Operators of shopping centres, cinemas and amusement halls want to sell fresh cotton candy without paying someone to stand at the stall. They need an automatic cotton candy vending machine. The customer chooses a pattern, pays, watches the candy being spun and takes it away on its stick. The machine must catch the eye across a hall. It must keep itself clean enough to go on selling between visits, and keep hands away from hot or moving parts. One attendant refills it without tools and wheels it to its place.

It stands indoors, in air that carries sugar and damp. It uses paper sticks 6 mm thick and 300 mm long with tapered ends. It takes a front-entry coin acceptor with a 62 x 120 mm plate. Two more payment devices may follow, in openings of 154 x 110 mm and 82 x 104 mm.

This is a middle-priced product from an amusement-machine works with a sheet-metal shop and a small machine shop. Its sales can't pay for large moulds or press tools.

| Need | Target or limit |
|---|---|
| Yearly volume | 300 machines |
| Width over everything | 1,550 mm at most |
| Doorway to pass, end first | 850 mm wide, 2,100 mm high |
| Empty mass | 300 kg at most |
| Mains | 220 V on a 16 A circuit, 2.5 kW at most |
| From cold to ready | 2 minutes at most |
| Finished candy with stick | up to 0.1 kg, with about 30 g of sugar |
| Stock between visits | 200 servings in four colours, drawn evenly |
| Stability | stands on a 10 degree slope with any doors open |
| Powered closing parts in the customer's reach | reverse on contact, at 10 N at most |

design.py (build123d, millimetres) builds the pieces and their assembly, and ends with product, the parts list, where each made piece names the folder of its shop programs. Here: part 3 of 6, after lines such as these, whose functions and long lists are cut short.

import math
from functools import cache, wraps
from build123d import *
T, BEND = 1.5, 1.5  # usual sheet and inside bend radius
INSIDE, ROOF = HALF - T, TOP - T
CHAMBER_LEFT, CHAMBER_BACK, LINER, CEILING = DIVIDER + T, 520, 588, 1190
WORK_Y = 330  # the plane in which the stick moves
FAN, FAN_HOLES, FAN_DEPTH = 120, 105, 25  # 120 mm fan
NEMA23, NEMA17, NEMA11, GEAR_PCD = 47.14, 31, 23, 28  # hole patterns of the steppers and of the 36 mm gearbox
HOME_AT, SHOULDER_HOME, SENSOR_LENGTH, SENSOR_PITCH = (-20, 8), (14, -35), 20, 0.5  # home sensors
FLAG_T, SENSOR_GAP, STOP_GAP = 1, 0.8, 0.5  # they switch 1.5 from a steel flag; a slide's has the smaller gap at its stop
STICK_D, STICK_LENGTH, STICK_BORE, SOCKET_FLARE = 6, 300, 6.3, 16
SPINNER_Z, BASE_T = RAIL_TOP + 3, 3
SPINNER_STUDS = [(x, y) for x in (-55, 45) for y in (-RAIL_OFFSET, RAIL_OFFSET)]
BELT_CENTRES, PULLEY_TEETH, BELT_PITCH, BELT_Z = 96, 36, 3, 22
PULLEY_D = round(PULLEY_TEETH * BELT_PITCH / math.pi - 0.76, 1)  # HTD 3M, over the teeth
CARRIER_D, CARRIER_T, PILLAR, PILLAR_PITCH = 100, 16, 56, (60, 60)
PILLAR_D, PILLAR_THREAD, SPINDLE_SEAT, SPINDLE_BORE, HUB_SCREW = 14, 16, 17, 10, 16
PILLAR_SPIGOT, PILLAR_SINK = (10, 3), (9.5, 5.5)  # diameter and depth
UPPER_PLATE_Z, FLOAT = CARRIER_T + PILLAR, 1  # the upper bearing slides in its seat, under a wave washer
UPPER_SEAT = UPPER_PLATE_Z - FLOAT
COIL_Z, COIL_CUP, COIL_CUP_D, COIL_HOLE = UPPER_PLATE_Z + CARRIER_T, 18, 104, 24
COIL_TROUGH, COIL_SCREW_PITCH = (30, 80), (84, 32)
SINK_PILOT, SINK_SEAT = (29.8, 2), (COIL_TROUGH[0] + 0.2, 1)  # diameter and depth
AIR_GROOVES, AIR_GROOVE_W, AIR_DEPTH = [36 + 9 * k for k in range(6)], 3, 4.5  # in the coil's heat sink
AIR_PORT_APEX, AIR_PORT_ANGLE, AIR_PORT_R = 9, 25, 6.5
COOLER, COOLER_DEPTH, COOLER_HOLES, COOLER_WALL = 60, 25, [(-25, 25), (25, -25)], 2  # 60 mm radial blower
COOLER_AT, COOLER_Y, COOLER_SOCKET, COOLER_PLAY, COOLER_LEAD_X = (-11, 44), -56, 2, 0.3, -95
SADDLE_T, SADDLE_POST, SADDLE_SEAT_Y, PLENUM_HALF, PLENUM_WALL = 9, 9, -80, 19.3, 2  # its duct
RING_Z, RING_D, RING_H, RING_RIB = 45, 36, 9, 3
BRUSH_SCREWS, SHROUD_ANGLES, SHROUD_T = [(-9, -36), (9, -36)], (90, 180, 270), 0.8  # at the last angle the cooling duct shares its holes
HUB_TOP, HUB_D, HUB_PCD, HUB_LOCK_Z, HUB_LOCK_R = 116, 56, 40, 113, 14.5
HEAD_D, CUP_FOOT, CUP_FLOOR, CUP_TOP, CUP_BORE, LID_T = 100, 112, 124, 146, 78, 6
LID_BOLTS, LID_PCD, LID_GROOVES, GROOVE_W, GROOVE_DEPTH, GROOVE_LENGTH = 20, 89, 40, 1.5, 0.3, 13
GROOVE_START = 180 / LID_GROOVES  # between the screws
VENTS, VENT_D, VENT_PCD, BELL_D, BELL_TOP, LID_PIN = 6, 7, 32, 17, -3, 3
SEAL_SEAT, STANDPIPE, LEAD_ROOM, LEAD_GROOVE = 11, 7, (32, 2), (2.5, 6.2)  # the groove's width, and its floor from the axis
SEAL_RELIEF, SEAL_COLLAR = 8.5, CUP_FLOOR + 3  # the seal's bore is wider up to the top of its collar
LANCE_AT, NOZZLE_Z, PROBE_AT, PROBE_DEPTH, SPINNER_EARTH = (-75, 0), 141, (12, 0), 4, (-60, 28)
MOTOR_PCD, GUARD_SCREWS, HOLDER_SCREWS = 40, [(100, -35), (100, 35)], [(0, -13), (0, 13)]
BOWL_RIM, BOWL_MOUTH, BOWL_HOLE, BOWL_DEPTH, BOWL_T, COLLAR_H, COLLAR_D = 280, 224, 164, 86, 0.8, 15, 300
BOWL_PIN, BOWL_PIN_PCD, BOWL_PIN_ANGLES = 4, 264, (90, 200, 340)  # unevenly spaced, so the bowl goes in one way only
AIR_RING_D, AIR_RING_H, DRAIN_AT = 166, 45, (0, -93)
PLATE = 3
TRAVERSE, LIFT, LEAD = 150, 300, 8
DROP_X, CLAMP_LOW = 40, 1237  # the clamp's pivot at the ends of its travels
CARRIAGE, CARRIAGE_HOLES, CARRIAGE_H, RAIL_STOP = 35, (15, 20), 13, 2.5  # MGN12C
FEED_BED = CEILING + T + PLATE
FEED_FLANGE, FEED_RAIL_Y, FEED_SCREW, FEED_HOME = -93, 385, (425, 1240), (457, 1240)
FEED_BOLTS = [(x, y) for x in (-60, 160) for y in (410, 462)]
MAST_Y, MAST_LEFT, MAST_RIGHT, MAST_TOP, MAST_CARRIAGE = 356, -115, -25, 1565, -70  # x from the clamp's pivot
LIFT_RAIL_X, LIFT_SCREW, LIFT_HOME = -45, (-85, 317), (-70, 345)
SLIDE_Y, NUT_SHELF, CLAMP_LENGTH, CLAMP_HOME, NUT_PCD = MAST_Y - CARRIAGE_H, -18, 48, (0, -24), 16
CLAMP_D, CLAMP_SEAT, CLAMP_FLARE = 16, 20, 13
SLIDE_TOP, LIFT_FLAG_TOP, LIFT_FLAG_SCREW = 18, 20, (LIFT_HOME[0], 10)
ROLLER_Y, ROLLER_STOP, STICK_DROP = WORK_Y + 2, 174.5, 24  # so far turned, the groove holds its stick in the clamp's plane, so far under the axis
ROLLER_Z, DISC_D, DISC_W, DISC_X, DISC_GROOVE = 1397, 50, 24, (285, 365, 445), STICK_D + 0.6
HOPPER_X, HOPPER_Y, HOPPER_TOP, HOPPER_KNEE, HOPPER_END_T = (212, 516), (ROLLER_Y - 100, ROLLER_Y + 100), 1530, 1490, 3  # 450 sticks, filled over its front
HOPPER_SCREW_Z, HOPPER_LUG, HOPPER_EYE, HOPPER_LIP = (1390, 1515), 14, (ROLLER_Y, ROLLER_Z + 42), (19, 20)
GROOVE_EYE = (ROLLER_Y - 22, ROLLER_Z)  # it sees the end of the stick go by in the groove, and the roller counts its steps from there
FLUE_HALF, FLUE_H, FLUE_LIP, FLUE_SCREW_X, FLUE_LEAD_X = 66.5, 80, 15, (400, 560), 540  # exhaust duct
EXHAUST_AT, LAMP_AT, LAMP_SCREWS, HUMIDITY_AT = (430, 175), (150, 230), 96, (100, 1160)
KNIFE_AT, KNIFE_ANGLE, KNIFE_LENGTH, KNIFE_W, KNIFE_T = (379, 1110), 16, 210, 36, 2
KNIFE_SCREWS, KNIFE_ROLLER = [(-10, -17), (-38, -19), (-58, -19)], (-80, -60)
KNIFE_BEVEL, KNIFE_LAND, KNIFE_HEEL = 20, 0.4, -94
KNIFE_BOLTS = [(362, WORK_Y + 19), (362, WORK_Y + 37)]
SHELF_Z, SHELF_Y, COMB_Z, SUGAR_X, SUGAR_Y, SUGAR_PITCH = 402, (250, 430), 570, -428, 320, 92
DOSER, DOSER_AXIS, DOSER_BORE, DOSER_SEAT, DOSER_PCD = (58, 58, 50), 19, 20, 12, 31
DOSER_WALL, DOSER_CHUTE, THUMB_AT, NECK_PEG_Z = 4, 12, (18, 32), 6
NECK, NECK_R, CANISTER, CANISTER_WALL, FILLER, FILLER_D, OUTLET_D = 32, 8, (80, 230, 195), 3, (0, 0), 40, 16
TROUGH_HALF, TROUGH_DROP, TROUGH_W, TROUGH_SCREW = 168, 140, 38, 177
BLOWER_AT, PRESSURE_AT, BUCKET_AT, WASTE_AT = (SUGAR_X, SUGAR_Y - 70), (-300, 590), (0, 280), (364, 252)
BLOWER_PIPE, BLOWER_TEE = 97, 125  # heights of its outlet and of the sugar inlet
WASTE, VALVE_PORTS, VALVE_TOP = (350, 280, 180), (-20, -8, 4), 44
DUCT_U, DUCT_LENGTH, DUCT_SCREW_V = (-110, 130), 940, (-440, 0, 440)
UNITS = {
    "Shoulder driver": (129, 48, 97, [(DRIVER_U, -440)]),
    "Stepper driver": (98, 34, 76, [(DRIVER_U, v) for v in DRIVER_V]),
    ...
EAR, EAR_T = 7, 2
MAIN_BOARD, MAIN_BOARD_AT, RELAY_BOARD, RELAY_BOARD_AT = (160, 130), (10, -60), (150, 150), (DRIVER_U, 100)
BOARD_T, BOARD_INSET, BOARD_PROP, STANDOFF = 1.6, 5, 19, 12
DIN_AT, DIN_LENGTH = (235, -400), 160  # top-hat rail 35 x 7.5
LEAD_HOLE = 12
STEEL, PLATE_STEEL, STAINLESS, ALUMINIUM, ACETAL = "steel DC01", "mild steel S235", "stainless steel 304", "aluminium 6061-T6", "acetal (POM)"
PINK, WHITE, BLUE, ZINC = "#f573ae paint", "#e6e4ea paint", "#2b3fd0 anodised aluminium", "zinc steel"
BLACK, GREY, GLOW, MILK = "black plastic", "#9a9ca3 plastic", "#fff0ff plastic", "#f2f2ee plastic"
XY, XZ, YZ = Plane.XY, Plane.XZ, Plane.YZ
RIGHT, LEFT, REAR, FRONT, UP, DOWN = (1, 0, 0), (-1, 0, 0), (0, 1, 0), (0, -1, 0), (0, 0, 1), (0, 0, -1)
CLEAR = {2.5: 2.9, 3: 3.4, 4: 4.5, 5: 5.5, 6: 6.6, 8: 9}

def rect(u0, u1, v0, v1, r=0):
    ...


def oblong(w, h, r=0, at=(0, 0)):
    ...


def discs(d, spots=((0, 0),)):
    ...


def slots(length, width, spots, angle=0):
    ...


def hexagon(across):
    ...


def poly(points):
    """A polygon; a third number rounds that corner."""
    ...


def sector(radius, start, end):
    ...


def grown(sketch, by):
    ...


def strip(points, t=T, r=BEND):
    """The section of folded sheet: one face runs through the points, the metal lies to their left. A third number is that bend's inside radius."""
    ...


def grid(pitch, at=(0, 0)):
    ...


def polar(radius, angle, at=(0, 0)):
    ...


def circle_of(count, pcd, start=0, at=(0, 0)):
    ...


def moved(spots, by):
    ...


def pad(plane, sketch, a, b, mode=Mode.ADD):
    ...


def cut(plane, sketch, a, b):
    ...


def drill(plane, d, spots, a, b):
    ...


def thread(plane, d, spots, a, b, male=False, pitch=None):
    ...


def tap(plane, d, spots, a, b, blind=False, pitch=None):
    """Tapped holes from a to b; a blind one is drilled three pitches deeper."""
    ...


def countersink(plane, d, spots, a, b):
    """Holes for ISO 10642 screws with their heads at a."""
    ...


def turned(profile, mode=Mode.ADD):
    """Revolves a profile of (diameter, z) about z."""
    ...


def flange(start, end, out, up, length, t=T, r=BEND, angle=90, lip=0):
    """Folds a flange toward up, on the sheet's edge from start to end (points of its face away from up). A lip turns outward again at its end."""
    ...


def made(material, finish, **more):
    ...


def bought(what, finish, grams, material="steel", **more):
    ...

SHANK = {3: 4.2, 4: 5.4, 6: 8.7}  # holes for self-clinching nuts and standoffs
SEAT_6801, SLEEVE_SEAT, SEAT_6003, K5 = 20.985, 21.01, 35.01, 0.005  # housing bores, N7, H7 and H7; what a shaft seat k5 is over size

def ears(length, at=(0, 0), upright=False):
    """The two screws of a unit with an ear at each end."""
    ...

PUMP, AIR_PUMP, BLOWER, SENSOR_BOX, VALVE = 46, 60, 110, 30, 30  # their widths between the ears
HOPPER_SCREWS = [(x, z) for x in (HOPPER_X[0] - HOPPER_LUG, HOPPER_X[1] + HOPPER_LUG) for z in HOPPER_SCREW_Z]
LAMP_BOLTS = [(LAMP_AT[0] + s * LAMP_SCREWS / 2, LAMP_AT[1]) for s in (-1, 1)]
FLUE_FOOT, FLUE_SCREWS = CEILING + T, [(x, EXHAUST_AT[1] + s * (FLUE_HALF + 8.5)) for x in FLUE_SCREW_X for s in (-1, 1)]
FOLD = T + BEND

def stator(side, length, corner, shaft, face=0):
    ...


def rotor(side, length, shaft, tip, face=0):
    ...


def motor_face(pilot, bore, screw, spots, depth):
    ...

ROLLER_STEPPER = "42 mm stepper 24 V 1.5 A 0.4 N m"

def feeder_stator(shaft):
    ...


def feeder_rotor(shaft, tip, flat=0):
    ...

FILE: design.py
@bought("self-adhesive wire saddle 10 x 32", BLACK, 2, "PA6")
def make_lead_saddle():
    """On a pod's back, on the joint's axis: the leads of the joints beyond are tied in it."""
    with BuildPart() as p:
        pad(XY, oblong(18, 18, 2), -1.5, 0)
        pad(YZ, rect(-7, 7, -38, 0, 3) - rect(-5, 5, -36, -4, 1.5), -2.5, 2.5)
    return p.part


# ======== Spinner ========
PILLARS, COIL_SCREWS = grid(PILLAR_PITCH), grid(COIL_SCREW_PITCH)
MOTOR_SCREWS = circle_of(4, MOTOR_PCD, 45, (BELT_CENTRES, 0))
HUB_FOOT, HUB_THREAD, SPINDLE_TOP = UPPER_SEAT + 10, 96, HUB_TOP - 0.5
PULLEY_FOOT, PULLEY_TOP, PULLEY_SCREW = -1.5, 18.5, 14.5  # from the belt's lower edge
RING_LEAD_Z, PROBE_Z = RING_Z + RING_H + RING_RIB / 2, HUB_TOP + LEAD_ROOM[1]


@made(STAINLESS, "stainless steel")
def make_spinner_base():
    with BuildPart() as p:
        pad(XY, poly([(-70, -76, 8), (60, -76, 20), (128, -44, 8), (128, 44, 8), (60, 76, 20), (-70, 76, 8), (LANCE_AT[0] - 12, 0, 40)]), -BASE_T, 0)
        cut(XY, discs(CLEAR[6] + 0.4, SPINNER_STUDS) + discs(CLEAR[5], PILLARS), -BASE_T, 0)
        cut(XY, slots(50, 10, [(0, 0)]), -BASE_T, 0)  # the room under the spindle drains past the tube holder
        cut(XY, slots(30, 26, [(BELT_CENTRES, 0)]) + slots(8.5, CLEAR[4], MOTOR_SCREWS), -BASE_T, 0)  # the motor slides to tension the belt
        tap(XY, 3, GUARD_SCREWS + HOLDER_SCREWS, 0, -BASE_T)
        tap(XY, 4, [SPINNER_EARTH], 0, -BASE_T)
        tap(XY, 6, [LANCE_AT], 0, -BASE_T)
    return p.part


@made(ALUMINIUM, "aluminium")
def make_bearing_plate():
    """The lower one, and upside down the upper one. The pillars' spigots bring their seats into line."""
    with BuildPart() as p:
        turned([(30, 0), (CARRIER_D - 1, 0), (CARRIER_D, 0.5), (CARRIER_D, CARRIER_T - 0.5), (CARRIER_D - 1, CARRIER_T), (36, CARRIER_T), (SEAT_6003, CARRIER_T - 0.5), (SEAT_6003, CARRIER_T - 10), (30, CARRIER_T - 10)])
        drill(XY, CLEAR[5], PILLARS, 0, CARRIER_T)
        drill(XY, PILLAR_SPIGOT[0], PILLARS, CARRIER_T, CARRIER_T - PILLAR_SPIGOT[1] - 0.5)
        drill(XY, PILLAR_SINK[0], PILLARS, 0, PILLAR_SINK[1])
        tap(XY, 3, [(x, -y) for x, y in BRUSH_SCREWS] + COIL_SCREWS, CARRIER_T, 0)
        for angle in SHROUD_ANGLES:
            tap(YZ.rotated((0, 0, angle)), 3, [(0, CARRIER_T / 2)], CARRIER_D / 2, CARRIER_D / 2 - 7, blind=True)
    return p.part


@made(ALUMINIUM, "aluminium")
def make_pillar():
    d, out = PILLAR_SPIGOT[0] - 0.03, PILLAR_SPIGOT[1]
    end = [(0, -out), (d - 1, -out), (d, 0.5 - out), (d, 0), (PILLAR_D - 1, 0), (PILLAR_D, 0.5)]
    with BuildPart() as p:
        turned(end + [(across, PILLAR - z) for across, z in end[::-1]])
        tap(XY, 5, [(0, 0)], -out, PILLAR_THREAD - out, blind=True)
        tap(XY, 5, [(0, 0)], PILLAR + out, PILLAR + out - PILLAR_THREAD, blind=True)
    return p.part


@bought("wave washer for bearing 6003, 34.6 x 30, free height 3, 60 N", "steel", 1, "spring steel")
def make_bearing_spring():
    """As it is squeezed. It preloads both bearings, and gives as the hot spindle grows."""
    with BuildPart() as p:
        pad(XY, discs(34.6) - discs(30), 0, FLOAT)
    return p.part


@made(STAINLESS, "stainless steel")
def make_spindle():
    """The probe's two leads are cemented into its outer grooves, away from the standing feed tube."""
    collar, seat, (width, floor) = BELT_Z + PULLEY_FOOT, SPINDLE_SEAT + K5, LEAD_GROOVE
    with BuildPart() as p:
        turned([(SPINDLE_BORE, 3), (seat - 1, 3), (seat, 4), (seat, CARRIER_T), (22, CARRIER_T), (22, collar), (20, collar), (20, UPPER_SEAT - 0.5), (19.4, UPPER_SEAT), (seat, UPPER_SEAT),
                (seat, HUB_THREAD - 3), (HUB_SCREW, HUB_THREAD - 2), (HUB_SCREW, SPINDLE_TOP - 0.7), (HUB_SCREW - 1.4, SPINDLE_TOP), (SPINDLE_BORE, SPINDLE_TOP)])
        thread(XY, HUB_SCREW, [(0, 0)], SPINDLE_TOP, HUB_THREAD, male=True, pitch=1)
        for s in (-1, 1):
            cut(XZ, slots(2 * (SPINDLE_TOP - RING_LEAD_Z) + width, width, [(0, SPINDLE_TOP)], 90), s * floor, s * 11)
    return p.part


def pulley(bore, flanges):
    with BuildPart() as p:
        pad(XY, discs(PULLEY_D) - discs(1.8, circle_of(PULLEY_TEETH, PULLEY_D - 0.6)), -0.5, 9.5)
        pad(XY, discs(30), 9.5, PULLEY_TOP)
        for z in flanges:
            pad(XY, discs(39), z, z + 1)
        drill(XY, bore, [(0, 0)], PULLEY_FOOT, PULLEY_TOP)
        tap(XZ, 4, [(0, PULLEY_SCREW)], -15, 0.7 - bore / 2)
    return p.part


@bought("timing pulley HTD 3M, 36 teeth, bore 20", "aluminium", 28, "aluminium")
def make_spindle_pulley():
    return pulley(20.02, (PULLEY_FOOT, 9.5))


@bought("timing pulley HTD 3M, 36 teeth, bore 8, one flange", "aluminium", 40, "aluminium")
def make_motor_pulley():
    """The belt slips on over its open end."""
    return pulley(8.02, (9.5,))


@bought("timing belt HTD 300-3M-9", "black rubber", 7, "rubber")
def make_belt():
    inside = slots(BELT_CENTRES + PULLEY_D, PULLEY_D, [(BELT_CENTRES / 2, 0)])
    with BuildPart() as p:
        pad(XY, grown(inside, 1.3) - inside, 0, 9)
    return p.part


SPINNER_MOTOR = "57 mm brushless motor 24 V 150 W, 3000 rpm, 0.48 N m, with Hall sensors"


@bought(SPINNER_MOTOR, "black paint", 780)
def make_spinner_stator():
    with BuildPart() as p:
        stator(57, 80, 28, 8)
        motor_face(25, 8.05, 4, circle_of(4, MOTOR_PCD, 45), 7)
    return p.part


@bought(SPINNER_MOTOR, "steel", 270)
def make_spinner_rotor():
    with BuildPart() as p:
        rotor(57, 80, 8, 36)
    return p.part


@made("phenolic laminate", "#c98a2a plastic")
def make_ring_sleeve():
    foot, rib, top = BELT_Z + PULLEY_TOP, RING_Z + RING_H, UPPER_PLATE_Z - 3
    with BuildPart() as p:
        turned([(20.05, foot), (30, foot), (31, foot + 0.5), (31, rib), (35, rib), (35, rib + RING_RIB), (31, rib + RING_RIB), (31, top - 0.5), (30, top), (20.05, top)])
        drill(XZ, 2, [(0, RING_LEAD_Z)], 17.5, -17.5)
    return p.part


@made("brass C360", "brass")
def make_slip_ring():
    with BuildPart() as p:
        turned([(31.05, 0), (RING_D - 1, 0), (RING_D, 0.5), (RING_D, RING_H - 0.5), (RING_D - 1, RING_H), (31.05, RING_H)])
    return p.part


@bought("brush block with two sprung carbon brushes", BLACK, 22, "bakelite")
def make_brush_block():
    y = BRUSH_SCREWS[0][1]
    with BuildPart() as p:
        pad(XY, oblong(28, 12, 3, (0, y)) - discs(CLEAR[3], BRUSH_SCREWS), UPPER_PLATE_Z - 3, UPPER_PLATE_Z)
        pad(XY, rect(-5, 5, y - 5, -21), RING_Z - 2, UPPER_PLATE_Z - 3)
        for z in (RING_Z + 2, RING_Z + RING_H + RING_RIB + 2):
            pad(XY, rect(-2.5, 2.5, -21, -15) - discs(RING_D), z, z + 5)
    return p.part


@made(STAINLESS, "stainless steel")
def make_shroud():
    """Open at its seam, it springs over the bearing plates."""
    outer = CARRIER_D / 2 + SHROUD_T
    with BuildPart() as p:
        pad(XY, sector(outer, 5, 355) - discs(CARRIER_D), 1, COIL_Z - 1)  # the brushes' lead leaves through the seam
        cut(XY, sector(outer + 1, -28, 28), 1, GUARD_TOP + 1)  # for the belt
        for angle in SHROUD_ANGLES:
            drill(YZ.rotated((0, 0, angle)), CLEAR[3], [(0, z) for z in SHROUD_SCREW_Z], outer + 1, outer - 2)
    return p.part


SHROUD_SCREW_Z, GUARD_TOP = (CARRIER_T / 2, COIL_Z - CARRIER_T / 2), 40


@made(STAINLESS, "stainless steel")
def make_belt_guard():
    half, high, end = 26, GUARD_TOP, 122
    with BuildPart() as p:
        pad(YZ, strip([(half + 16, 1), (half, 1), (half, high), (-half, high), (-half, 1), (-half - 16, 1)], 1, 1), 46, end)
        flange((end, 3 - half, high), (end, half - 3, high), RIGHT, DOWN, high - 4, 1, 1)
        drill(XY, CLEAR[3], GUARD_SCREWS, 0, 1)
    return p.part


COIL_FLOOR, COIL_LEAD_Z, COIL_LEAD_D = 6, 12, 8


@made(ALUMINIUM, "aluminium")
def make_coil_sink():
    """The floor of the coil's trough. The bearing plate closes its grooves: air comes in at the front, runs round both sides and leaves at the rear."""
    (pilot, out), (seat, deep) = SINK_PILOT, SINK_SEAT
    apex = (0, AIR_PORT_APEX)
    port = poly([(*apex, AIR_PORT_R), *(polar(COIL_CUP_D / 2, 90 + s * AIR_PORT_ANGLE, apex) for s in (-1, 1))])
    with BuildPart() as p:
        turned([(COIL_HOLE, -out), (pilot - 1, -out), (pilot, 0.5 - out), (pilot, 0), (COIL_CUP_D, 0), (COIL_CUP_D, COIL_FLOOR),
                (seat + 0.8, COIL_FLOOR), (seat, COIL_FLOOR - 0.4), (seat, COIL_FLOOR - deep), (COIL_HOLE, COIL_FLOOR - deep)])
        for d in AIR_GROOVES:
            cut(XY, discs(d + AIR_GROOVE_W) - discs(d - AIR_GROOVE_W), 0, AIR_DEPTH)
        cut(XY, port + Rot(0, 0, 180) * port, 0, AIR_DEPTH)
        drill(XY, CLEAR[3], COIL_SCREWS, 0, COIL_FLOOR)
    return p.part


@made("phenolic laminate", "#d9d6cc plastic")
def make_coil_cup():
    """The closed trough's outer wall, between the coil and the screws."""
    bore = COIL_TROUGH[1]
    with BuildPart() as p:
        turned([(bore + 1, COIL_FLOOR), (COIL_CUP_D, COIL_FLOOR), (COIL_CUP_D, COIL_CUP), (bore, COIL_CUP), (bore, COIL_FLOOR + 0.5)])
        drill(XY, CLEAR[3], COIL_SCREWS, COIL_FLOOR, COIL_CUP)
        drill(XZ, COIL_LEAD_D, [(0, COIL_LEAD_Z)], COIL_CUP_D / 2, bore / 2 - 1)
    return p.part


@made("phenolic laminate", "#d9d6cc plastic")
def make_coil_sleeve():
    """The trough's inner wall, between the coil and the hub. It centres the coil."""
    d, foot = COIL_TROUGH[0], COIL_FLOOR - SINK_SEAT[1]
    with BuildPart() as p:
        turned([(COIL_HOLE, foot), (d, foot), (d, COIL_CUP - 0.5), (d - 1, COIL_CUP), (COIL_HOLE, COIL_CUP)])
    return p.part


@bought("litz induction coil 220 V 2000 W on ferrites, potted in 2 mm of heat-conducting silicone with its leads, thermocouple and thermal fuse 157 C", "#b9b4a8 rubber", 210, "silicone")
def make_coil():
    """Its ferrites lie under the winding and keep the field off the sink. Potting and bond are of alumina-filled silicone, 1 W/(m K)."""
    with BuildPart() as p:
        pad(XY, discs(COIL_TROUGH[1] - 0.4) - discs(COIL_TROUGH[0] + 0.4), 0, COIL_CUP - COIL_FLOOR - 0.2)
    return p.part


@made("mica sheet", BLACK)
def make_coil_cover():
    """Rigid, silicone-bonded mica: the heat shield under the head."""
    with BuildPart() as p:
        pad(XY, discs(COIL_CUP_D + 4) - discs(COIL_HOLE) - discs(CLEAR[3], COIL_SCREWS), 0, 2)
    return p.part


COOLER_UNIT = "brushless radial blower 60 x 25, 12 V 6 W, 18 m3/h, 220 Pa, IP55, with inlet guard"
SADDLE_SCREWS = [(0, z) for z in SHROUD_SCREW_Z]


@bought(COOLER_UNIT, BLACK, 42, "PBT-GF30")
def make_cooling_blower_case():
    half = COOLER / 2
    with BuildPart() as p:
        pad(XY, discs(COOLER) + rect(0, half, 0, half) + slots(math.dist(*COOLER_HOLES) + 8, 8, [(0, 0)], -45), 0, COOLER_DEPTH)
        cut(XY, discs(COOLER - 2 * COOLER_WALL) + rect(COOLER_WALL, half - COOLER_WALL, 0, half), COOLER_WALL, COOLER_DEPTH - COOLER_WALL)
        cut(XY, discs(40) - slots(COOLER, 1.5, [(0, 8 * k - 12) for k in range(4)]), COOLER_DEPTH - COOLER_WALL, COOLER_DEPTH)
        pad(XY, discs(20), COOLER_WALL, 13)
        drill(XY, CLEAR[3], COOLER_HOLES, 0, COOLER_DEPTH)
    return p.part


@bought(COOLER_UNIT, BLACK, 18, "PBT-GF30")
def make_cooling_blower_wheel():
    with BuildPart() as p:
        turned([(20.1, 3), (48, 3), (48, 4.5), (24, 4.5), (24, 15), (0, 15), (0, 13.1), (20.1, 13.1)])
        with BuildSketch(XY.offset(4.5)):
            with PolarLocations(21, 24):
                Rectangle(5, 1, rotation=30)
        extrude(amount=17)
    return p.part


@made("PA12", GREY)
def make_cooling_duct():
    """A saddle on the shroud carries the blower, and a hood turns its air into the coil's sink. The seam at the sink is sealed with silicone, which isn't drawn"""
    ears_at, back, half = moved(COOLER_HOLES, COOLER_AT), COOLER_Y + SADDLE_T, PLENUM_HALF + PLENUM_WALL
    (ear_x, ear_z), mouth, roof = ears_at[0], COOLER_AT[1] + COOLER / 2, COIL_Z + AIR_DEPTH
    near, far = COOLER_Y - COOLER_WALL, COOLER_Y - COOLER_DEPTH + COOLER_WALL
    front, foot, top = COOLER_Y - COOLER_DEPTH - COOLER_PLAY - PLENUM_WALL, mouth - COOLER_SOCKET, roof + PLENUM_WALL
    left, right = COOLER_AT[0], COOLER_AT[0] + COOLER / 2
    with BuildPart() as p:
        pad(XZ, poly([(-10, 2, 3), (half, 2, 3), (half, ear_z + 6), (ear_x - 6, ear_z + 6, 3), (ear_x - 6, ear_z - 6, 3), (-10, 30, 3)]), COOLER_Y, back)
        pad(YZ, poly([(back, foot), (front, foot), (front, top - 8), (front + 12, top), (back, top)]), -half, half)  # its slope passes under the bowl
        cut(YZ, poly([(near, mouth + PLENUM_WALL), (far, mouth + PLENUM_WALL), (far, roof - 6), (far + 9, roof), (back, roof), (back, COIL_Z), (near, COIL_Z, 4)]), -PLENUM_HALF, PLENUM_HALF)
        cut(XY, rect(left + COOLER_WALL, right - COOLER_WALL, far, near), mouth, mouth + PLENUM_WALL)
        cut(XY, rect(-half, right + COOLER_PLAY, front + PLENUM_WALL, COOLER_Y), foot, mouth + COOLER_PLAY)
        pad(XZ, discs(SADDLE_POST, SADDLE_SCREWS), SADDLE_SEAT_Y, COOLER_Y)  # the upper screw's post crosses the air way
        drill(XY, CARRIER_D + 2 * SHROUD_T, [(0, 0)], 0, top)
        drill(XY, COIL_CUP_D + 2 * COOLER_PLAY, [(0, 0)], COIL_Z - COOLER_PLAY, top)
        drill(XZ, CLEAR[3], SADDLE_SCREWS, front, back)
        drill(XZ, 6.5, SADDLE_SCREWS[1:], front, SADDLE_SEAT_Y)
        drill(XZ, 4, ears_at, COOLER_Y, back)  # for heat-set inserts M3
    return p.part


HUB_BOLTS, LID_SCREWS, LID_PINS = circle_of(4, HUB_PCD, 45), circle_of(LID_BOLTS, LID_PCD), circle_of(2, LID_PCD, 180 / LID_BOLTS)


@made(STAINLESS, "stainless steel")
def make_head_hub():
    with BuildPart() as p:
        turned([(17.8, HUB_FOOT), (22, HUB_FOOT), (22, HUB_TOP - 6), (HUB_D, HUB_TOP - 6), (HUB_D, HUB_TOP - 0.5), (HUB_D - 1, HUB_TOP), (HUB_SCREW, HUB_TOP),
                (HUB_SCREW, HUB_THREAD), (SPINDLE_SEAT + 0.03, HUB_THREAD), (SPINDLE_SEAT + 0.03, HUB_FOOT + 0.4)])
        thread(XY, HUB_SCREW, [(0, 0)], HUB_TOP, HUB_THREAD, pitch=1)
        tap(XY, 4, HUB_BOLTS, HUB_TOP, HUB_TOP - 6)
        drill(YZ, CLEAR[3], [(0, HUB_LOCK_Z)], HUB_D / 2, HUB_LOCK_R)
        tap(YZ, 3, [(0, HUB_LOCK_Z)], HUB_LOCK_R, HUB_SCREW / 2 - 0.5)  # a set screw locks the thread, and the cup covers it
    return p.part


@made("stainless steel 430", "stainless steel")
def make_head_cup():
    with BuildPart() as p:
        turned([(SEAL_SEAT, PROBE_Z), (LEAD_ROOM[0], PROBE_Z), (LEAD_ROOM[0], HUB_TOP), (HUB_D + 0.05, HUB_TOP), (HUB_D + 0.05, CUP_FOOT + 0.5), (HUB_D + 1.05, CUP_FOOT), (HEAD_D - 1, CUP_FOOT), (HEAD_D, CUP_FOOT + 0.5), (HEAD_D, CUP_TOP), (CUP_BORE, CUP_TOP),
                (CUP_BORE - 6, CUP_FLOOR), (SEAL_SEAT, CUP_FLOOR)])
        drill(XY, CLEAR[4], HUB_BOLTS, CUP_FLOOR, HUB_TOP)
        tap(XY, 4, LID_SCREWS, CUP_TOP, CUP_TOP - 8, blind=True)
        drill(XY, LID_PIN, LID_PINS, CUP_TOP, CUP_TOP - 6)
        drill(XY, LID_PIN - 0.25, LID_PINS, CUP_TOP - 6, CUP_TOP - 7)
        drill(XY, 3.05, [PROBE_AT], PROBE_Z, PROBE_Z + PROBE_DEPTH)
    return p.part


@made("PTFE", MILK)
def make_tube_seal():
    """It turns with the cup, centres the feed tube, and stands above the floor so that neither sugar nor melt gets down the spindle.
    Only its free lip runs close to the tube: in the seat, hot PTFE can only grow inward."""
    bore, seat = FEED_TUBE_D + 0.2, SEAL_SEAT + 0.1
    with BuildPart() as p:
        turned([(SEAL_RELIEF, PROBE_Z), (seat - 0.8, PROBE_Z), (seat, PROBE_Z + 0.4), (seat, CUP_FLOOR), (18, CUP_FLOOR), (18, SEAL_COLLAR), (12, CUP_FLOOR + STANDPIPE), (bore, CUP_FLOOR + STANDPIPE),
                (bore, SEAL_COLLAR), (SEAL_RELIEF, SEAL_COLLAR)])
    return p.part


LID_VENTS = circle_of(VENTS, VENT_PCD)


@made("stainless steel 430", "stainless steel")
def make_head_lid():
    """From its underside. The bell turns the rising sugar down on to the floor, which flings it to the wall.
    The air that brought it leaves by the vents near the axis, the melt through the grooves in the rim."""
    with BuildPart() as p:
        turned([(0, BELL_TOP), (BELL_D, BELL_TOP), (BELL_D, -11), (22, -11), (23, -2), (68, -2), (68, 0), (HEAD_D, 0), (HEAD_D, LID_T - 0.5), (HEAD_D - 1, LID_T), (0, LID_T)])
        drill(XY, CLEAR[4], LID_SCREWS, 0, LID_T)
        drill(XY, VENT_D, LID_VENTS, LID_T, -2)
        drill(XY, LID_PIN + 0.05, LID_PINS, 0, 4.5)  # two pins keep it centred, and the head in balance
        with BuildSketch() as s:
            with PolarLocations(HEAD_D / 2, LID_GROOVES, GROOVE_START):
                SlotCenterToCenter(2 * GROOVE_LENGTH, GROOVE_W)
        extrude(s.sketch, GROOVE_DEPTH, mode=Mode.SUBTRACT)
    return p.part


@made(STAINLESS, "stainless steel")
def make_fan_tab():
    with BuildPart() as p:
        pad(XY, poly([(0, -8), (16, -10, 2), (16, 10, 2), (0, 8)]), -0.75, 0.75)
    return p.part


@bought("temperature probe Pt1000 in a thimble 3 x 4, 250 C", "stainless steel", 0.3, "stainless steel")
def make_head_probe():
    """At 3.7 ohms a degree, the brushes' ohm or so doesn't count, and there is no cold junction."""
    with BuildPart() as p:
        pad(XY, discs(3), 0, PROBE_DEPTH)
    return p.part


FEED_TUBE, FEED_TUBE_D, SPIGOT_D = (-40, CUP_FLOOR + 12), 8, 12


@made(STAINLESS, "stainless steel")
def make_feed_tube():
    with BuildPart() as p:
        pad(XY, discs(FEED_TUBE_D) - discs(FEED_TUBE_D - 2), *FEED_TUBE)
    return p.part


HOLDER_SET_Z = -12


@made(ALUMINIUM, "aluminium")
def make_tube_holder():
    with BuildPart() as p:
        turned([(8.1, 0), (35, 0), (35, -4), (18, -4), (18, -17), (17, -18), (8.1, -18)])
        drill(XY, CLEAR[3], HOLDER_SCREWS, 0, -4)
        tap(YZ, 4, [(0, HOLDER_SET_Z)], -9, -3.4)
    return p.part


@bought("side misting nozzle 0.3 on a lance 6 x 145, M6, with hose tail", "stainless steel", 30, "stainless steel")
def make_spray_lance():
    """It sprays outward over the air ring, into the bowl's drained gutter."""
    with BuildPart() as p:
        turned([(3, -16), (5, -16), (5, -9), (6, -9), (6, NOZZLE_Z - 3), (8, NOZZLE_Z - 3), (8, NOZZLE_Z + 3, 1), (0, NOZZLE_Z + 3), (0, NOZZLE_Z + 1), (3, NOZZLE_Z + 1)])
        drill(YZ, 0.5, [(0, NOZZLE_Z)], 0, -4)
        pad(XY, hexagon(9) - discs(3), 0, 4)
        thread(XY, 6, [(0, 0)], 0, -9, male=True)
    return p.part


BOWL_LINE = [(BOWL_HOLE / 2, -BOWL_DEPTH), (BOWL_MOUTH / 2 + BOWL_T, -BOWL_DEPTH, 10), (BOWL_MOUTH / 2 + BOWL_T, 0, 3), (BOWL_RIM / 2, 0)]


@made(STAINLESS, "stainless steel")
def make_bowl():
    with BuildPart() as p:
        revolve(XZ * strip(BOWL_LINE, BOWL_T), Axis.Z)
        drill(XY, SPIGOT_D - 2, [DRAIN_AT], -BOWL_DEPTH, BOWL_T - BOWL_DEPTH)
    return p.part


@bought("weld pin ISO 13918 UT 4 x 10", "stainless steel", 1, STAINLESS)
def make_bowl_pin():
    with BuildPart() as p:
        turned([(0, 0), (BOWL_PIN, 0), (BOWL_PIN, -8), (BOWL_PIN - 2, -10), (0, -10)])
    return p.part


@made(STAINLESS, "stainless steel")
def make_air_ring():
    """It stands at the edge of the floor's hole: inside it the air rises, outside it water runs to the drain."""
    with BuildPart() as p:
        pad(XY, sector(AIR_RING_D / 2 + BOWL_T, 0.1, 359.9) - discs(AIR_RING_D), 0, AIR_RING_H)
    return p.part


@made(STAINLESS, "stainless steel")
def make_spigot():
    with BuildPart() as p:
        pad(XY, discs(SPIGOT_D) - discs(SPIGOT_D - 2), -25, 0)
    return p.part


# ======== Stick feeder ========
def rail_screws(travel):
    return [(s * travel / 2, 0) for s in (-1, -1 / 3, 1 / 3, 1)]


def rail(travel):
    """An MGN12 rail along x, with a stop at each end."""
    half = (travel + CARRIAGE) / 2
    with BuildPart() as p:
        pad(YZ, rect(-6, 6, 0, 8) - discs(2, [(-6, 5.5), (6, 5.5)]), -half - RAIL_STOP, half + RAIL_STOP)
        for s in (-1, 1):
            pad(XY, rect(s * half, s * (half + RAIL_STOP), -3, 3), 8, 11)
        drill(XY, 3.5, rail_screws(travel), 0, 8)
        drill(XY, 6, rail_screws(travel), 3.5, 8)
    return p.part


def carriage():
    with BuildPart() as p:
        pad(YZ, rect(-13.5, 13.5, 3, CARRIAGE_H) - rect(-6.04, 6.04, 0, 8.04) + discs(1.92, [(-6, 5.5), (6, 5.5)]), -CARRIAGE / 2, CARRIAGE / 2)
        tap(XY, 3, grid(CARRIAGE_HOLES), CARRIAGE_H, CARRIAGE_H - 4)
    return p.part


NUT_SCREWS = [(s * NUT_PCD / 2, 0) for s in (-1, 1)]


def lead_nut():
    """Its flange bears at z = 0, on the motor's side."""
    with BuildPart() as p:
        turned([(8.1, -3.5), (22, -3.5), (22, 0), (10.2, 0), (10.2, 11.5), (8.1, 11.5)])
        tap(XY, 3, NUT_SCREWS, 0, -3.5)
    return p.part


TRAVERSE_GUIDE, LIFT_GUIDE = "linear guide MGN12C, rail 190", "linear guide MGN12C, rail 340"
TRAVERSE_DRIVE = "42 mm stepper 1.5 A 0.4 N m with lead screw T8x8, 190 long, and nut"
LIFT_DRIVE = "42 mm stepper 1.5 A 0.4 N m with lead screw T8x8, 355 long, and nut"


@bought(TRAVERSE_GUIDE, "steel", 125)
def make_traverse_rail():
    return rail(TRAVERSE)


@bought(TRAVERSE_GUIDE, "steel", 34)
def make_traverse_carriage():
    return carriage()


@bought(TRAVERSE_DRIVE, "black paint", 210)
def make_traverse_stator():
    return feeder_stator(8)


@bought(TRAVERSE_DRIVE, "steel", 130)
def make_traverse_screw():
    return feeder_rotor(8, 190)


@bought(TRAVERSE_DRIVE, "brass", 13, "brass")
def make_traverse_nut():
    return lead_nut()


@bought(LIFT_GUIDE, "steel", 220)
def make_lift_rail():
    return rail(LIFT)


@bought(LIFT_GUIDE, "steel", 34)
def make_lift_carriage():
    return carriage()


@bought(LIFT_DRIVE, "black paint", 210)
def make_lift_stator():
    return feeder_stator(8)


@bought(LIFT_DRIVE, "steel", 185)
def make_lift_screw():
    return feeder_rotor(8, 355)


@bought(LIFT_DRIVE, "brass", 13, "brass")
def make_lift_nut():
    return lead_nut()


@bought(ROLLER_STEPPER, "black paint", 210)
def make_roller_stator():
    return feeder_stator(5)


@bought(ROLLER_STEPPER, "steel", 70)
def make_roller_rotor():
    return feeder_rotor(5, 24, flat=2)


TRAVERSE_RAIL_AT = (DROP_X + MAST_CARRIAGE + TRAVERSE / 2, FEED_RAIL_Y)
TRAVERSE_RAIL_SCREWS = moved(rail_screws(TRAVERSE), TRAVERSE_RAIL_AT)
MAST_FOOT = FEED_BED + CARRIAGE_H
LIFT_RAIL_Z = CLAMP_LOW + LIFT / 2
LIFT_RAIL_SCREWS = [(LIFT_RAIL_X, LIFT_RAIL_Z + z) for z, _ in rail_screws(LIFT)]
MAST_SCREWS, SLIDE_SCREWS = grid(CARRIAGE_HOLES, (MAST_CARRIAGE, FEED_RAIL_Y)), grid(CARRIAGE_HOLES[::-1], (LIFT_RAIL_X, 0))


def stepper_seat(plane, at, a, b):
    drill(plane, 22.5, [at], a, b)
    drill(plane, CLEAR[3], grid((NEMA17, NEMA17), at), a, b)


def nut_seat(plane, at, a, b):
    drill(plane, 10.5, [at], a, b)
    drill(plane, CLEAR[3], moved(NUT_SCREWS, at), a, b)


@made(STEEL, ZINC)
def make_feeder_bed():
    edge, under = FEED_FLANGE + PLATE, FEED_BED - PLATE
    with BuildPart() as p:
        pad(XY, poly([(edge, 366), (190, 366, 5), (190, 476, 5), (edge, 476)]), under, FEED_BED)
        flange((edge, 400, under), (edge, 476, under), LEFT, UP, 74, PLATE, PLATE)
        drill(XY, CLEAR[3], FEED_BOLTS, under, FEED_BED)
        stepper_seat(YZ, FEED_SCREW, FEED_FLANGE, FEED_FLANGE - PLATE)
        tap(XY, 3, TRAVERSE_RAIL_SCREWS, FEED_BED, under)
        tap(YZ, 5, [FEED_HOME], FEED_FLANGE - PLATE, FEED_FLANGE, pitch=SENSOR_PITCH)
    return p.part


@made("aluminium 5052-H32", "aluminium")
def make_mast():
    fold = 2 * PLATE
    left, foot, top = MAST_LEFT + fold, MAST_FOOT + fold, MAST_TOP - fold
    with BuildPart() as p:
        pad(XZ, rect(left, MAST_RIGHT, foot, top), MAST_Y, MAST_Y + PLATE)
        flange((left + 4, MAST_Y, foot), (MAST_RIGHT, MAST_Y, foot), DOWN, REAR, 48, PLATE, PLATE)
        flange((left, MAST_Y + PLATE, top), (MAST_RIGHT, MAST_Y + PLATE, top), UP, FRONT, 66, PLATE, PLATE)
        flange((left, MAST_Y, FEED_SCREW[1] - 18), (left, MAST_Y, FEED_SCREW[1] + 22), LEFT, REAR, 110, PLATE, PLATE)
        drill(XY, CLEAR[3], MAST_SCREWS, MAST_FOOT, MAST_FOOT + PLATE)
        nut_seat(YZ, FEED_SCREW, MAST_LEFT, MAST_LEFT + PLATE)
        stepper_seat(XY, LIFT_SCREW, MAST_TOP - PLATE, MAST_TOP)
        drill(XZ, SHANK[3], LIFT_RAIL_SCREWS, MAST_Y, MAST_Y + PLATE)
        tap(XY, 5, [LIFT_HOME], MAST_TOP, MAST_TOP - PLATE, pitch=SENSOR_PITCH)
        tap(YZ, 4, [FEED_HOME], MAST_LEFT, MAST_LEFT + PLATE)  # a steel screw's head is the traverse's flag
    return p.part

@made("aluminium 5052-H32", "aluminium")
def make_lift_slide():
    left, edge, front = LIFT_SCREW[0] - 15, NUT_SHELF + 2 * PLATE, SLIDE_Y - PLATE
    with BuildPart() as p:
        pad(XZ, poly([(left, edge), (left + 34, edge), (left + 34, -15), (-18, -15, 2), (-18, -31, 4), (18, -31, 4), (18, SLIDE_TOP, 4), (left, SLIDE_TOP, 4)]), front, SLIDE_Y)
        flange((left, SLIDE_Y, edge), (left + 30, SLIDE_Y, edge), DOWN, FRONT, 40, PLATE, PLATE)
        cut(XZ, discs(22.3) + discs(CLEAR[2.5], grid((NEMA11, NEMA11))) + discs(CLEAR[3], SLIDE_SCREWS), front, SLIDE_Y)
        nut_seat(XY, LIFT_SCREW, NUT_SHELF, NUT_SHELF + PLATE)
        tap(XZ, 5, [CLAMP_HOME], SLIDE_Y, front, pitch=SENSOR_PITCH)
        tap(XZ, 3, [LIFT_FLAG_SCREW], front, SLIDE_Y)
    return p.part


@made(STEEL, ZINC)
def make_lift_flag():
    (x, y), front, under = LIFT_HOME, SLIDE_Y - PLATE, LIFT_FLAG_TOP - FLAG_T
    with BuildPart() as p:
        pad(YZ, strip([(front, 4), (front, under), (y + 5, under)], FLAG_T, FLAG_T), x - 6, x + 6)
        drill(XZ, CLEAR[3], [LIFT_FLAG_SCREW], front, front - FLAG_T)
    return p.part


CLAMP_TAIL, CLAMP_PLUNGER = -10, 34


@made("stainless steel 430", "stainless steel")
def make_stick_clamp():
    """Of magnetic steel, it is its own flag."""
    d = CLAMP_D
    with BuildPart() as p:
        turned([(0, CLAMP_TAIL), (d - 1, CLAMP_TAIL), (d, CLAMP_TAIL + 0.5), (d, CLAMP_LENGTH - 0.5), (d - 1, CLAMP_LENGTH), (CLAMP_FLARE, CLAMP_LENGTH),
                (STICK_BORE, CLAMP_LENGTH - (CLAMP_FLARE - STICK_BORE) / 2), (STICK_BORE, CLAMP_SEAT), (0, CLAMP_SEAT)])
        drill(XZ, 5, [(0, 0)], d / 2, -d / 2)
        tap(XY, 4, [(0, 0)], CLAMP_TAIL, -1.4)
        tap(YZ, 4, [(0, CLAMP_PLUNGER)], d / 2, 2.3)
    return p.part


ROLLER_SCREWS = grid((NEMA17, NEMA17), (ROLLER_Y, ROLLER_Z))


def hopper_end(side):
    """An end plate; side is the way its lug is folded."""
    t, inner = HOPPER_END_T, HOPPER_X[side > 0]
    back, foot, top = CHAMBER_BACK - 2 * t, ROLLER_Z - 37, HOPPER_TOP + 5
    pad(YZ, poly([(HOPPER_Y[0] - 6, top, 4), (back, top), (back, foot), (290, foot, 10), (HOPPER_Y[0] - 6, HOPPER_KNEE - 15, 10)]), inner, inner + side * t)
    flange((inner, back, foot), (inner, back, top), REAR, (side, 0, 0), HOPPER_LUG + 7, t, t)
    drill(XZ, CLEAR[3], [s for s in HOPPER_SCREWS if (s[0] > HOPPER_X[0]) == (side > 0)], CHAMBER_BACK - t, CHAMBER_BACK)
    return inner, inner + side * t


@made(STAINLESS, "stainless steel")
def make_hopper_left():
    with BuildPart() as p:
        faces = hopper_end(-1)
        drill(YZ, 14, [(ROLLER_Y, ROLLER_Z)], *faces)
        tap(YZ, 5, [GROOVE_EYE], *faces[::-1], pitch=SENSOR_PITCH)
        cut(YZ, rect(WORK_Y - 10, WORK_Y + 10, ROLLER_Z - 60, ROLLER_Z - 12.5, 4), *faces)  # the clamp reaches in here
    return p.part


@made(STAINLESS, "stainless steel")
def make_hopper_right():
    with BuildPart() as p:
        faces = hopper_end(1)
        drill(YZ, 22.5, [(ROLLER_Y, ROLLER_Z)], *faces)
        countersink(YZ, 3, ROLLER_SCREWS, *faces)  # the sticks' ends sweep over them
        tap(YZ, 5, [HOPPER_EYE], *faces[::-1], pitch=SENSOR_PITCH)
    return p.part


@made(STAINLESS, "stainless steel")
def make_hopper_side():
    """About the middle of the roller. Its lip points at the discs' axis, so it wipes off all sticks but the one in their groove."""
    y, half = HOPPER_Y[1] - ROLLER_Y, (HOPPER_X[1] - HOPPER_X[0]) / 2
    with BuildPart() as p:
        pad(YZ, strip([(y, HOPPER_TOP - ROLLER_Z), (y, HOPPER_KNEE - ROLLER_Z), HOPPER_LIP], 1, 1), -half, half)
    return p.part


@made(STAINLESS, "stainless steel")
def make_roller_shield():
    """It keeps the stick in the groove until the clamp has it, five degrees before the bottom."""
    radius = DISC_D / 2 + 1.5
    with BuildPart() as p:
        pad(YZ, sector(radius + 1, 140, 261) - discs(2 * radius), 0, HOPPER_X[1] - HOPPER_X[0])
        cut(YZ, sector(radius + 2, 235, 270), 0, 100)  # the clamp reaches in here, and its play lets the stick slip off the rest of the edge
    return p.part


SHAFT_ENDS, SHAFT_D, SHAFT_SEAT, SHAFT_SCREW = (HOPPER_X[0] - HOPPER_END_T - 1, HOPPER_X[1] - 1), 12, 24, 10
DISC_PEG, DISC_PEGS = 4.05, [SHAFT_ENDS[1] - x for x in DISC_X]


@made(STAINLESS, "stainless steel")
def make_roller_shaft():
    with BuildPart() as p:
        pad(XY, discs(SHAFT_D), 0, SHAFT_ENDS[1] - SHAFT_ENDS[0])
        turned([(0, 0), (5, 0), (5, SHAFT_SEAT), (0, SHAFT_SEAT + 1.5)], Mode.SUBTRACT)
        tap(YZ, 4, [(0, SHAFT_SCREW)], 6, 1.4)
        drill(YZ, DISC_PEG, [(0, z) for z in DISC_PEGS], 6, -6)  # the discs' screws stand in these, and bring the grooves into line
    return p.part


@made(ACETAL, MILK)
def make_stick_disc():
    with BuildPart() as p:
        turned([(12.1, -DISC_W / 2), (DISC_D - 1, -DISC_W / 2), (DISC_D, 0.5 - DISC_W / 2), (DISC_D, DISC_W / 2 - 0.5), (DISC_D - 1, DISC_W / 2), (12.1, DISC_W / 2)])
        cut(XY, slots(3 * DISC_GROOVE, DISC_GROOVE, [(-(DISC_D + DISC_GROOVE) / 2, 0)]), -DISC_W / 2, DISC_W / 2)
        tap(YZ, 4, [(0, 0)], DISC_D / 2, 5.6)
    return p.part


@bought("clip-in plain bush 12 x 14 for 3 mm sheet", "#55585c plastic", 1, "acetal")
def make_roller_bush():
    with BuildPart() as p:
        turned([(12.1, 1), (18, 1), (18, 0), (14, 0), (14, -HOPPER_END_T - 0.2), (14.7, -HOPPER_END_T - 0.2), (13.2, -6), (12.1, -6)])
    return p.part


# ======== Knife, lamp and fans ========
KNIFE = Plane((KNIFE_AT[0], WORK_Y + KNIFE_T / 2, KNIFE_AT[1]), x_dir=Vector(RIGHT).rotate(Axis.Y, -KNIFE_ANGLE), z_dir=FRONT)


@made("stainless steel 420", "#3a2c48 paint")
def make_knife():
    (x, y), edge = KNIFE_ROLLER, -KNIFE_W
    with BuildPart() as p:
        pad(XY, poly([(0, 0, 2), (22 - KNIFE_LENGTH, 0, 20), (-KNIFE_LENGTH, edge, 1), (x - 8, edge, 3), (x - 8, y - 8, 7), (x + 8, y - 8, 7), (x + 8, edge, 3), (-54, edge, 1), (-52, -29, 3), (-24, -29, 30), (0, edge, 2)]), 0, KNIFE_T)
        drill(XY, CLEAR[3], KNIFE_SCREWS, 0, KNIFE_T)
        drill(XY, 5.2, [KNIFE_ROLLER], 0, KNIFE_T)
        foot = (edge, KNIFE_LAND)
        cut(YZ, poly([foot, polar(8, KNIFE_BEVEL, foot), (edge, 2 * KNIFE_T)]), -KNIFE_LENGTH, KNIFE_HEEL)
    return p.part


@made("PTFE", MILK)
def make_knife_roller():
    with BuildPart() as p:
        turned([(6.2, 0), (13, 0), (14, 0.5), (14, 19), (13, 19.5), (6.2, 19.5)])
    return p.part


@made(STEEL, PINK)
def make_knife_bracket():
    y, x, top = WORK_Y + KNIFE_T / 2, KNIFE_BOLTS[0][0], CEILING - 2 * PLATE
    with BuildPart() as p:
        pad(XZ, poly([(321, 1067, 3), (x + 20, 1084, 3), (x + 16, 1108), (x + 16, top), (x - 16, top), (x - 16, 1096, 5), (316, 1086, 3)]), y, y + PLATE)
        flange((x - 16, y, top), (x + 16, y, top), UP, REAR, 44, PLATE, PLATE)
        drill(XY, CLEAR[3], KNIFE_BOLTS, CEILING - PLATE, CEILING)
        tap(KNIFE, 3, KNIFE_SCREWS, 0, -PLATE)
    return p.part


@bought("LED downlight 12 V 7 W", GLOW, 90, "aluminium")
def make_chamber_lamp():
    with BuildPart() as p:
        turned([(0, 0), (108, 0), (108, 2), (82, 2), (76, 16), (0, 16)])
        drill(XY, CLEAR[3], moved(LAMP_BOLTS, (-LAMP_AT[0], -LAMP_AT[1])), 0, 2)
    return p.part


FAN_UNIT = "fan 120 x 25, 12 V 3 W"


@bought(FAN_UNIT, BLACK, 100, "PBT-GF30")
def make_fan_frame():
    with BuildPart() as p:
        pad(XY, oblong(FAN, FAN, 6) - discs(FAN - 4), 0, FAN_DEPTH)
        pad(XY, oblong(FAN, 5) + oblong(5, FAN) + discs(42), FAN_DEPTH - 3, FAN_DEPTH)
        pad(XY, discs(20), 6, FAN_DEPTH - 3)
        tap(XY, 4, grid((FAN_HOLES, FAN_HOLES)), 0, 10)
    return p.part


@bought(FAN_UNIT, BLACK, 40, "PBT-GF30")
def make_fan_wheel():
    with BuildPart() as p:
        turned([(0, 2), (42, 2), (42, 21), (20.1, 21), (20.1, 5.9), (0, 5.9)])
        for k in range(7):
            pad(YZ.rotated((0, 0, k * 360 / 7)), poly([(-11, 4), (-9, 4), (11, 20), (9, 20)]), 17, 55)
    return p.part


@made(STAINLESS, "stainless steel")
def make_exhaust_duct():
    """It covers the ceiling's fan and leads the damp air out through the right wall. Its joints are sealed with silicone, which isn't drawn"""
    (x, y), lip, top = EXHAUST_AT, FLUE_FOOT + T, FLUE_FOOT + FLUE_H
    front, back, start = y - FLUE_HALF, y + FLUE_HALF, x - FAN / 2 - 5
    with BuildPart() as p:
        pad(YZ, strip([(back + FLUE_LIP, lip), (back, lip), (back, top), (front, top), (front, lip), (front - FLUE_LIP, lip)]), start, INSIDE - 0.5)
        flange((start, front + FOLD + 1, top), (start, back - FOLD - 1, top), LEFT, DOWN, FLUE_H - 0.5)
        drill(XY, CLEAR[3], FLUE_SCREWS, FLUE_FOOT, lip)
        drill(XY, LEAD_HOLE, [(FLUE_LEAD_X, y)], top, top - T)
    return p.part


def eared(length, width, height):
    """A case on z = 0 with a screw ear at each end."""
    pad(XY, oblong(length + 2 * EAR + 10, min(width, 24) / 2, 2) - discs(CLEAR[3], ears(length)), 0, EAR_T)
    pad(XY, oblong(length, width, 2), 0, height)


@bought("washable mesh filter in a slide frame, 130 square", GREY, 70, "aluminium")
def make_filter():
    with BuildPart() as p:
        eared(FAN + 10, FAN + 10, 10)
        cut(XY, oblong(FAN + 2, FAN + 2, 3), 0, 8)
        cut(XY, slots(FAN - 10, 4, [(0, 6 * k) for k in range(-9, 10)]), 8, 10)
    return p.part


# ======== Sugar and water ========
DOSER_BOLTS = [(s * DOSER_PCD / 2, DOSER_AXIS) for s in (-1, 1)]
ROTOR_D, ROTOR_LENGTH, ROTOR_BORE, ROTOR_SEAT, ROTOR_POCKET, ROTOR_WEB = DOSER_BORE - 0.2, 65, 6.2, 16, 26, 10
ROTOR_GROOVE, ROTOR_GROOVE_W, ROTOR_NECK, HEAD_RECESS = 41, 5, 17, (6.5, 3.5)
CROWN_ANGLES, CROWN_SLOT, CROWN_DEPTH, CROWN_VEE, VEE_ANGLE = (30, 90, 150), 3, 9.5, 7.6, 60
DRIVE_PIN, DRIVE_PIN_Z = (2.5, 16), 14  # from the motor's face
ROTOR_PEG, NECK_PEG = (ROTOR_POCKET - ROTOR_GROOVE, DOSER_AXIS), (0, DOSER[2] - DOSER_SEAT + NECK_PEG_Z)
DOSING_MOTOR = "37 mm gear motor 24 V 0.3 A, 60 rpm, 0.5 N m, shaft with cross hole"


@made(ACETAL, MILK)
def make_dosing_block():
    """It stays on its canister, and its rotor keeps the sugar in while the two are out for filling."""
    w, d, h = DOSER
    with BuildPart() as p:
        pad(XY, oblong(w, d), 0, h)
        cut(XY, oblong(NECK + 0.8, NECK + 0.8, NECK_R), h, h - DOSER_SEAT)
        drill(XY, DOSER_CHUTE, [(0, 0)], 0, h)
        drill(XZ, DOSER_BORE, [(0, DOSER_AXIS)], -d / 2, d / 2)
        drill(XZ, CLEAR[4], [THUMB_AT], -d / 2, d / 2)
        drill(XZ, HEAD_RECESS[0], DOSER_BOLTS, d / 2, d / 2 - HEAD_RECESS[1])  # the motor's screw heads locate it
        tap(YZ, 4, [ROTOR_PEG], -w / 2, 0.5 - DOSER_BORE / 2)
        for s in (-1, 1):
            tap(YZ, 3, [NECK_PEG], s * w / 2, s * NECK / 2)
    return p.part


@made(ACETAL, MILK)
def make_dosing_rotor():
    """Six pointed dogs turn it on to the motor's pin at any angle. Its other end stands out of the block as a knob."""
    d, spread = ROTOR_D, CROWN_VEE * math.tan(math.radians(VEE_ANGLE / 2))
    with BuildPart() as p:
        turned([(ROTOR_BORE, 0), (d - 1, 0), (d, 0.5), (d, ROTOR_LENGTH - 0.5), (d - 1, ROTOR_LENGTH), (0, ROTOR_LENGTH), (0, ROTOR_SEAT), (ROTOR_BORE, ROTOR_SEAT)])
        cut(XY, discs(d + 1) - discs(ROTOR_NECK), ROTOR_GROOVE - ROTOR_GROOVE_W / 2, ROTOR_GROOVE + ROTOR_GROOVE_W / 2)  # a screw's tip keeps it in the block
        for s in (-1, 1):
            drill(XZ, 10, [(0, ROTOR_POCKET)], s * d / 2, s * ROTOR_WEB / 2)  # each pocket carries about 0.3 g
        for angle in CROWN_ANGLES:
            cut(YZ.rotated((0, 0, angle)), rect(-CROWN_SLOT / 2, CROWN_SLOT / 2, 0, CROWN_DEPTH) + poly([(-spread, 0), (spread, 0), (0, CROWN_VEE)]), -d, d)
    return p.part


@bought(DOSING_MOTOR, "steel", 170)
def make_dosing_motor():
    with BuildPart() as p:
        turned([(6.05, 6), (12, 6), (12, 0), (37, 0), (37, -24), (33, -24), (33, -56), (0, -56), (0, -14), (20, -14), (20, -8), (6.05, -8)])
        tap(XY, 3, [(s * DOSER_PCD / 2, 0) for s in (-1, 1)], 0, -7)
    return p.part


@bought(DOSING_MOTOR, "steel", 20)
def make_dosing_shaft():
    with BuildPart() as p:
        turned([(0, 21), (4.5, 21), (6, 20), (6, -8.1), (19, -8.1), (19, -13.9), (0, -13.9)])
        drill(XZ, DRIVE_PIN[0], [(0, DRIVE_PIN_Z)], -3, 3)
    return p.part


def canister_body(wall):
    """The canister's outside, or inside that wall its room of 2.3 litres."""
    w, d, h = CANISTER
    neck, body = oblong(NECK - 2 * wall, NECK - 2 * wall, NECK_R - wall), oblong(w - 2 * wall, d - 2 * wall, 10 - wall)
    with BuildPart() as p:
        for z, section in ((wall, neck), (16 + wall / 3, neck), (80 + wall / 3, body), (h - wall, body)):
            with BuildSketch(XY.offset(z)):
                add(section)
        loft(ruled=True)
        fillet(p.edges().group_by(Axis.Z)[-1], 8 - wall)
    return p.part


@made("PP", "#e8ecec plastic")
def make_canister():
    with BuildPart() as p:
        add(canister_body(0))
        add(canister_body(CANISTER_WALL), mode=Mode.SUBTRACT)
        drill(XY, OUTLET_D, [(0, 0)], 0, CANISTER_WALL)
        drill(XY, FILLER_D, [FILLER], CANISTER[2], CANISTER[2] - CANISTER_WALL)
        drill(YZ, CLEAR[3], [(0, NECK_PEG_Z)], -NECK / 2, NECK / 2)
    return p.part


@bought("knurled thumb screw M4 x 65", "stainless steel", 13, "stainless steel")
def make_thumb_screw():
    with BuildPart() as p:
        turned([(0, -65), (3, -65), (4, -64.5), (4, 0), (8, 0), (8, 6), (16, 6), (16, 9.5, 0.5), (0, 9.5)])
        thread(XY, 4, [(0, 0)], -45, -65, male=True)
    return p.part


@bought("snap-in plug 40, food grade", MILK, 8, "LDPE")
def make_canister_cap():
    with BuildPart() as p:
        turned([(0, 8), (46, 8), (46, 0), (39.8, 0), (39.8, -3.4), (40.9, -3.4), (38, -9), (36, -9), (36, 6), (0, 6)])
    return p.part


TROUGH_LINE = [(-TROUGH_HALF, -1), (-14, -TROUGH_DROP), (14, -TROUGH_DROP), (TROUGH_HALF, -1)]


@made(STAINLESS, "stainless steel")
def make_trough():
    end = TROUGH_SCREW + 8
    with BuildPart() as p:
        pad(XZ, strip([(-end, -1), *TROUGH_LINE, (end, -1)], 1, 1), -TROUGH_W / 2, TROUGH_W / 2)
        drill(XY, SPIGOT_D - 2, [(0, 0)], -TROUGH_DROP, 1 - TROUGH_DROP)
        drill(XY, CLEAR[4], [(s * TROUGH_SCREW, 0) for s in (-1, 1)], -1, 0)
    return p.part


@made(STAINLESS, "stainless steel")
def make_trough_side():
    with BuildPart() as p:
        pad(XZ, poly(TROUGH_LINE), 0, 1)
    return p.part


@bought("blower 24 V 60 W with venturi tee", BLACK, 520, "aluminium")
def make_blower():
    with BuildPart() as p:
        eared(BLOWER, 70, 12)
        pad(YZ, discs(100, [(0, 60)]), -25, 25)
        pad(XZ, discs(24, [(0, BLOWER_PIPE)]), 0, 100)
        pad(XY, discs(12, [(0, SUGAR_Y - BLOWER_AT[1])]), BLOWER_PIPE, BLOWER_TEE)
        drill(YZ, 36, [(0, 60)], -25, 0)
    return p.part


@bought("diaphragm water pump 24 V 20 W", BLACK, 310, "PA6")
def make_water_pump():
    with BuildPart() as p:
        eared(PUMP, 60, 10)
        pad(XZ, discs(40, [(0, 28)]), -15, 45)
        pad(XZ, oblong(44, 44, 8, (0, 30)), -45, -15)
        pad(XY, discs(7, [(-11, -30), (11, -30)]), 52, 66)
    return p.part


@bought("diaphragm air pump 24 V 15 W", GREY, 380, "aluminium")
def make_air_pump():
    with BuildPart() as p:
        eared(AIR_PUMP, 70, 10)
        pad(XZ, discs(48, [(0, 32)]), -15, 45)
        pad(XZ, oblong(52, 66, 8, (0, 40)), -45, -15)
        pad(XY, discs(7, [(0, -30)]), 73, 86)
    return p.part


@bought("3/2 solenoid water valve 24 V 4 W, food grade, with a jet 0.3 in its switched port", BLACK, 90, "PA6")
def make_wash_valve():
    """At rest it lets the knife pump's water on to the knife. Switched, it sends it to the foot of the feed tube, and the blower carries it up into the hot head."""
    with BuildPart() as p:
        eared(VALVE, 56, VALVE_TOP - 14)
        pad(XY, discs(7, [(0, y) for y in VALVE_PORTS]), VALVE_TOP - 14, VALVE_TOP)
    return p.part


WATER_TOP, WATER_CAP, WATER_PROBE = 262, (70, 80), (-70, 80)


@bought("water can 20 litres with suction cap", MILK, 950, "HDPE")
def make_water_can():
    with BuildPart() as p:
        pad(XY, oblong(280, 300, 30), 0, WATER_TOP)
        fillet(p.edges().group_by(Axis.Z)[-1], 20)
        cut(XY, oblong(275, 295, 28), 2.5, WATER_TOP - 20)
        cut(XY, oblong(240, 260, 12), WATER_TOP - 20, WATER_TOP - 2.5)
        pad(XY, discs(56, [WATER_CAP]), WATER_TOP, WATER_TOP + 18)
        drill(XY, 16, [WATER_CAP], WATER_TOP - 3, WATER_TOP + 18)
        drill(XY, 26, [WATER_PROBE], WATER_TOP - 3, WATER_TOP)
    return p.part


@bought("float switch on a stem 230, with snap-in head", BLACK, 40, "PP")
def make_level_switch():
    with BuildPart() as p:
        turned([(0, 8), (32, 8), (32, 0), (25.9, 0), (25.9, -2.8), (27, -2.8), (24.5, -8), (8, -8), (8, -205), (24, -205), (24, -230), (0, -230)])
    return p.part


@bought("waste bucket 17 litres", GREY, 590, "HDPE")
def make_waste_bucket():
    """It holds all that the pumps can draw from the can before its float stops them."""
    w, d, h = WASTE
    with BuildPart() as p:
        pad(XY, oblong(w, d, 25), 0, h)
        cut(XY, oblong(w - 4, d - 4, 23), 2, h)
    return p.part


# ======== Electrics ========
PANEL_SCREWS = [s for length, _, _, spots in UNITS.values() for at in spots for s in ears(length, at)]
DUCT_SCREWS = [(u, v) for u in DUCT_U for v in DUCT_SCREW_V]
DIN_SCREWS = [(DIN_AT[0] + s * (DIN_LENGTH / 2 - 7), DIN_AT[1]) for s in (-1, 1)]


def board_holes(size, at=(0, 0)):
    """At the corners, and behind the middle of each row of plugs."""
    x, y = (side / 2 - BOARD_PROP for side in size)
    return grid((size[0] - 2 * BOARD_INSET, size[1] - 2 * BOARD_INSET), at) + moved([(-x, 0), (x, 0), (0, -y), (0, y)], at)


STANDOFFS = board_holes(MAIN_BOARD, MAIN_BOARD_AT) + board_holes(RELAY_BOARD, RELAY_BOARD_AT)
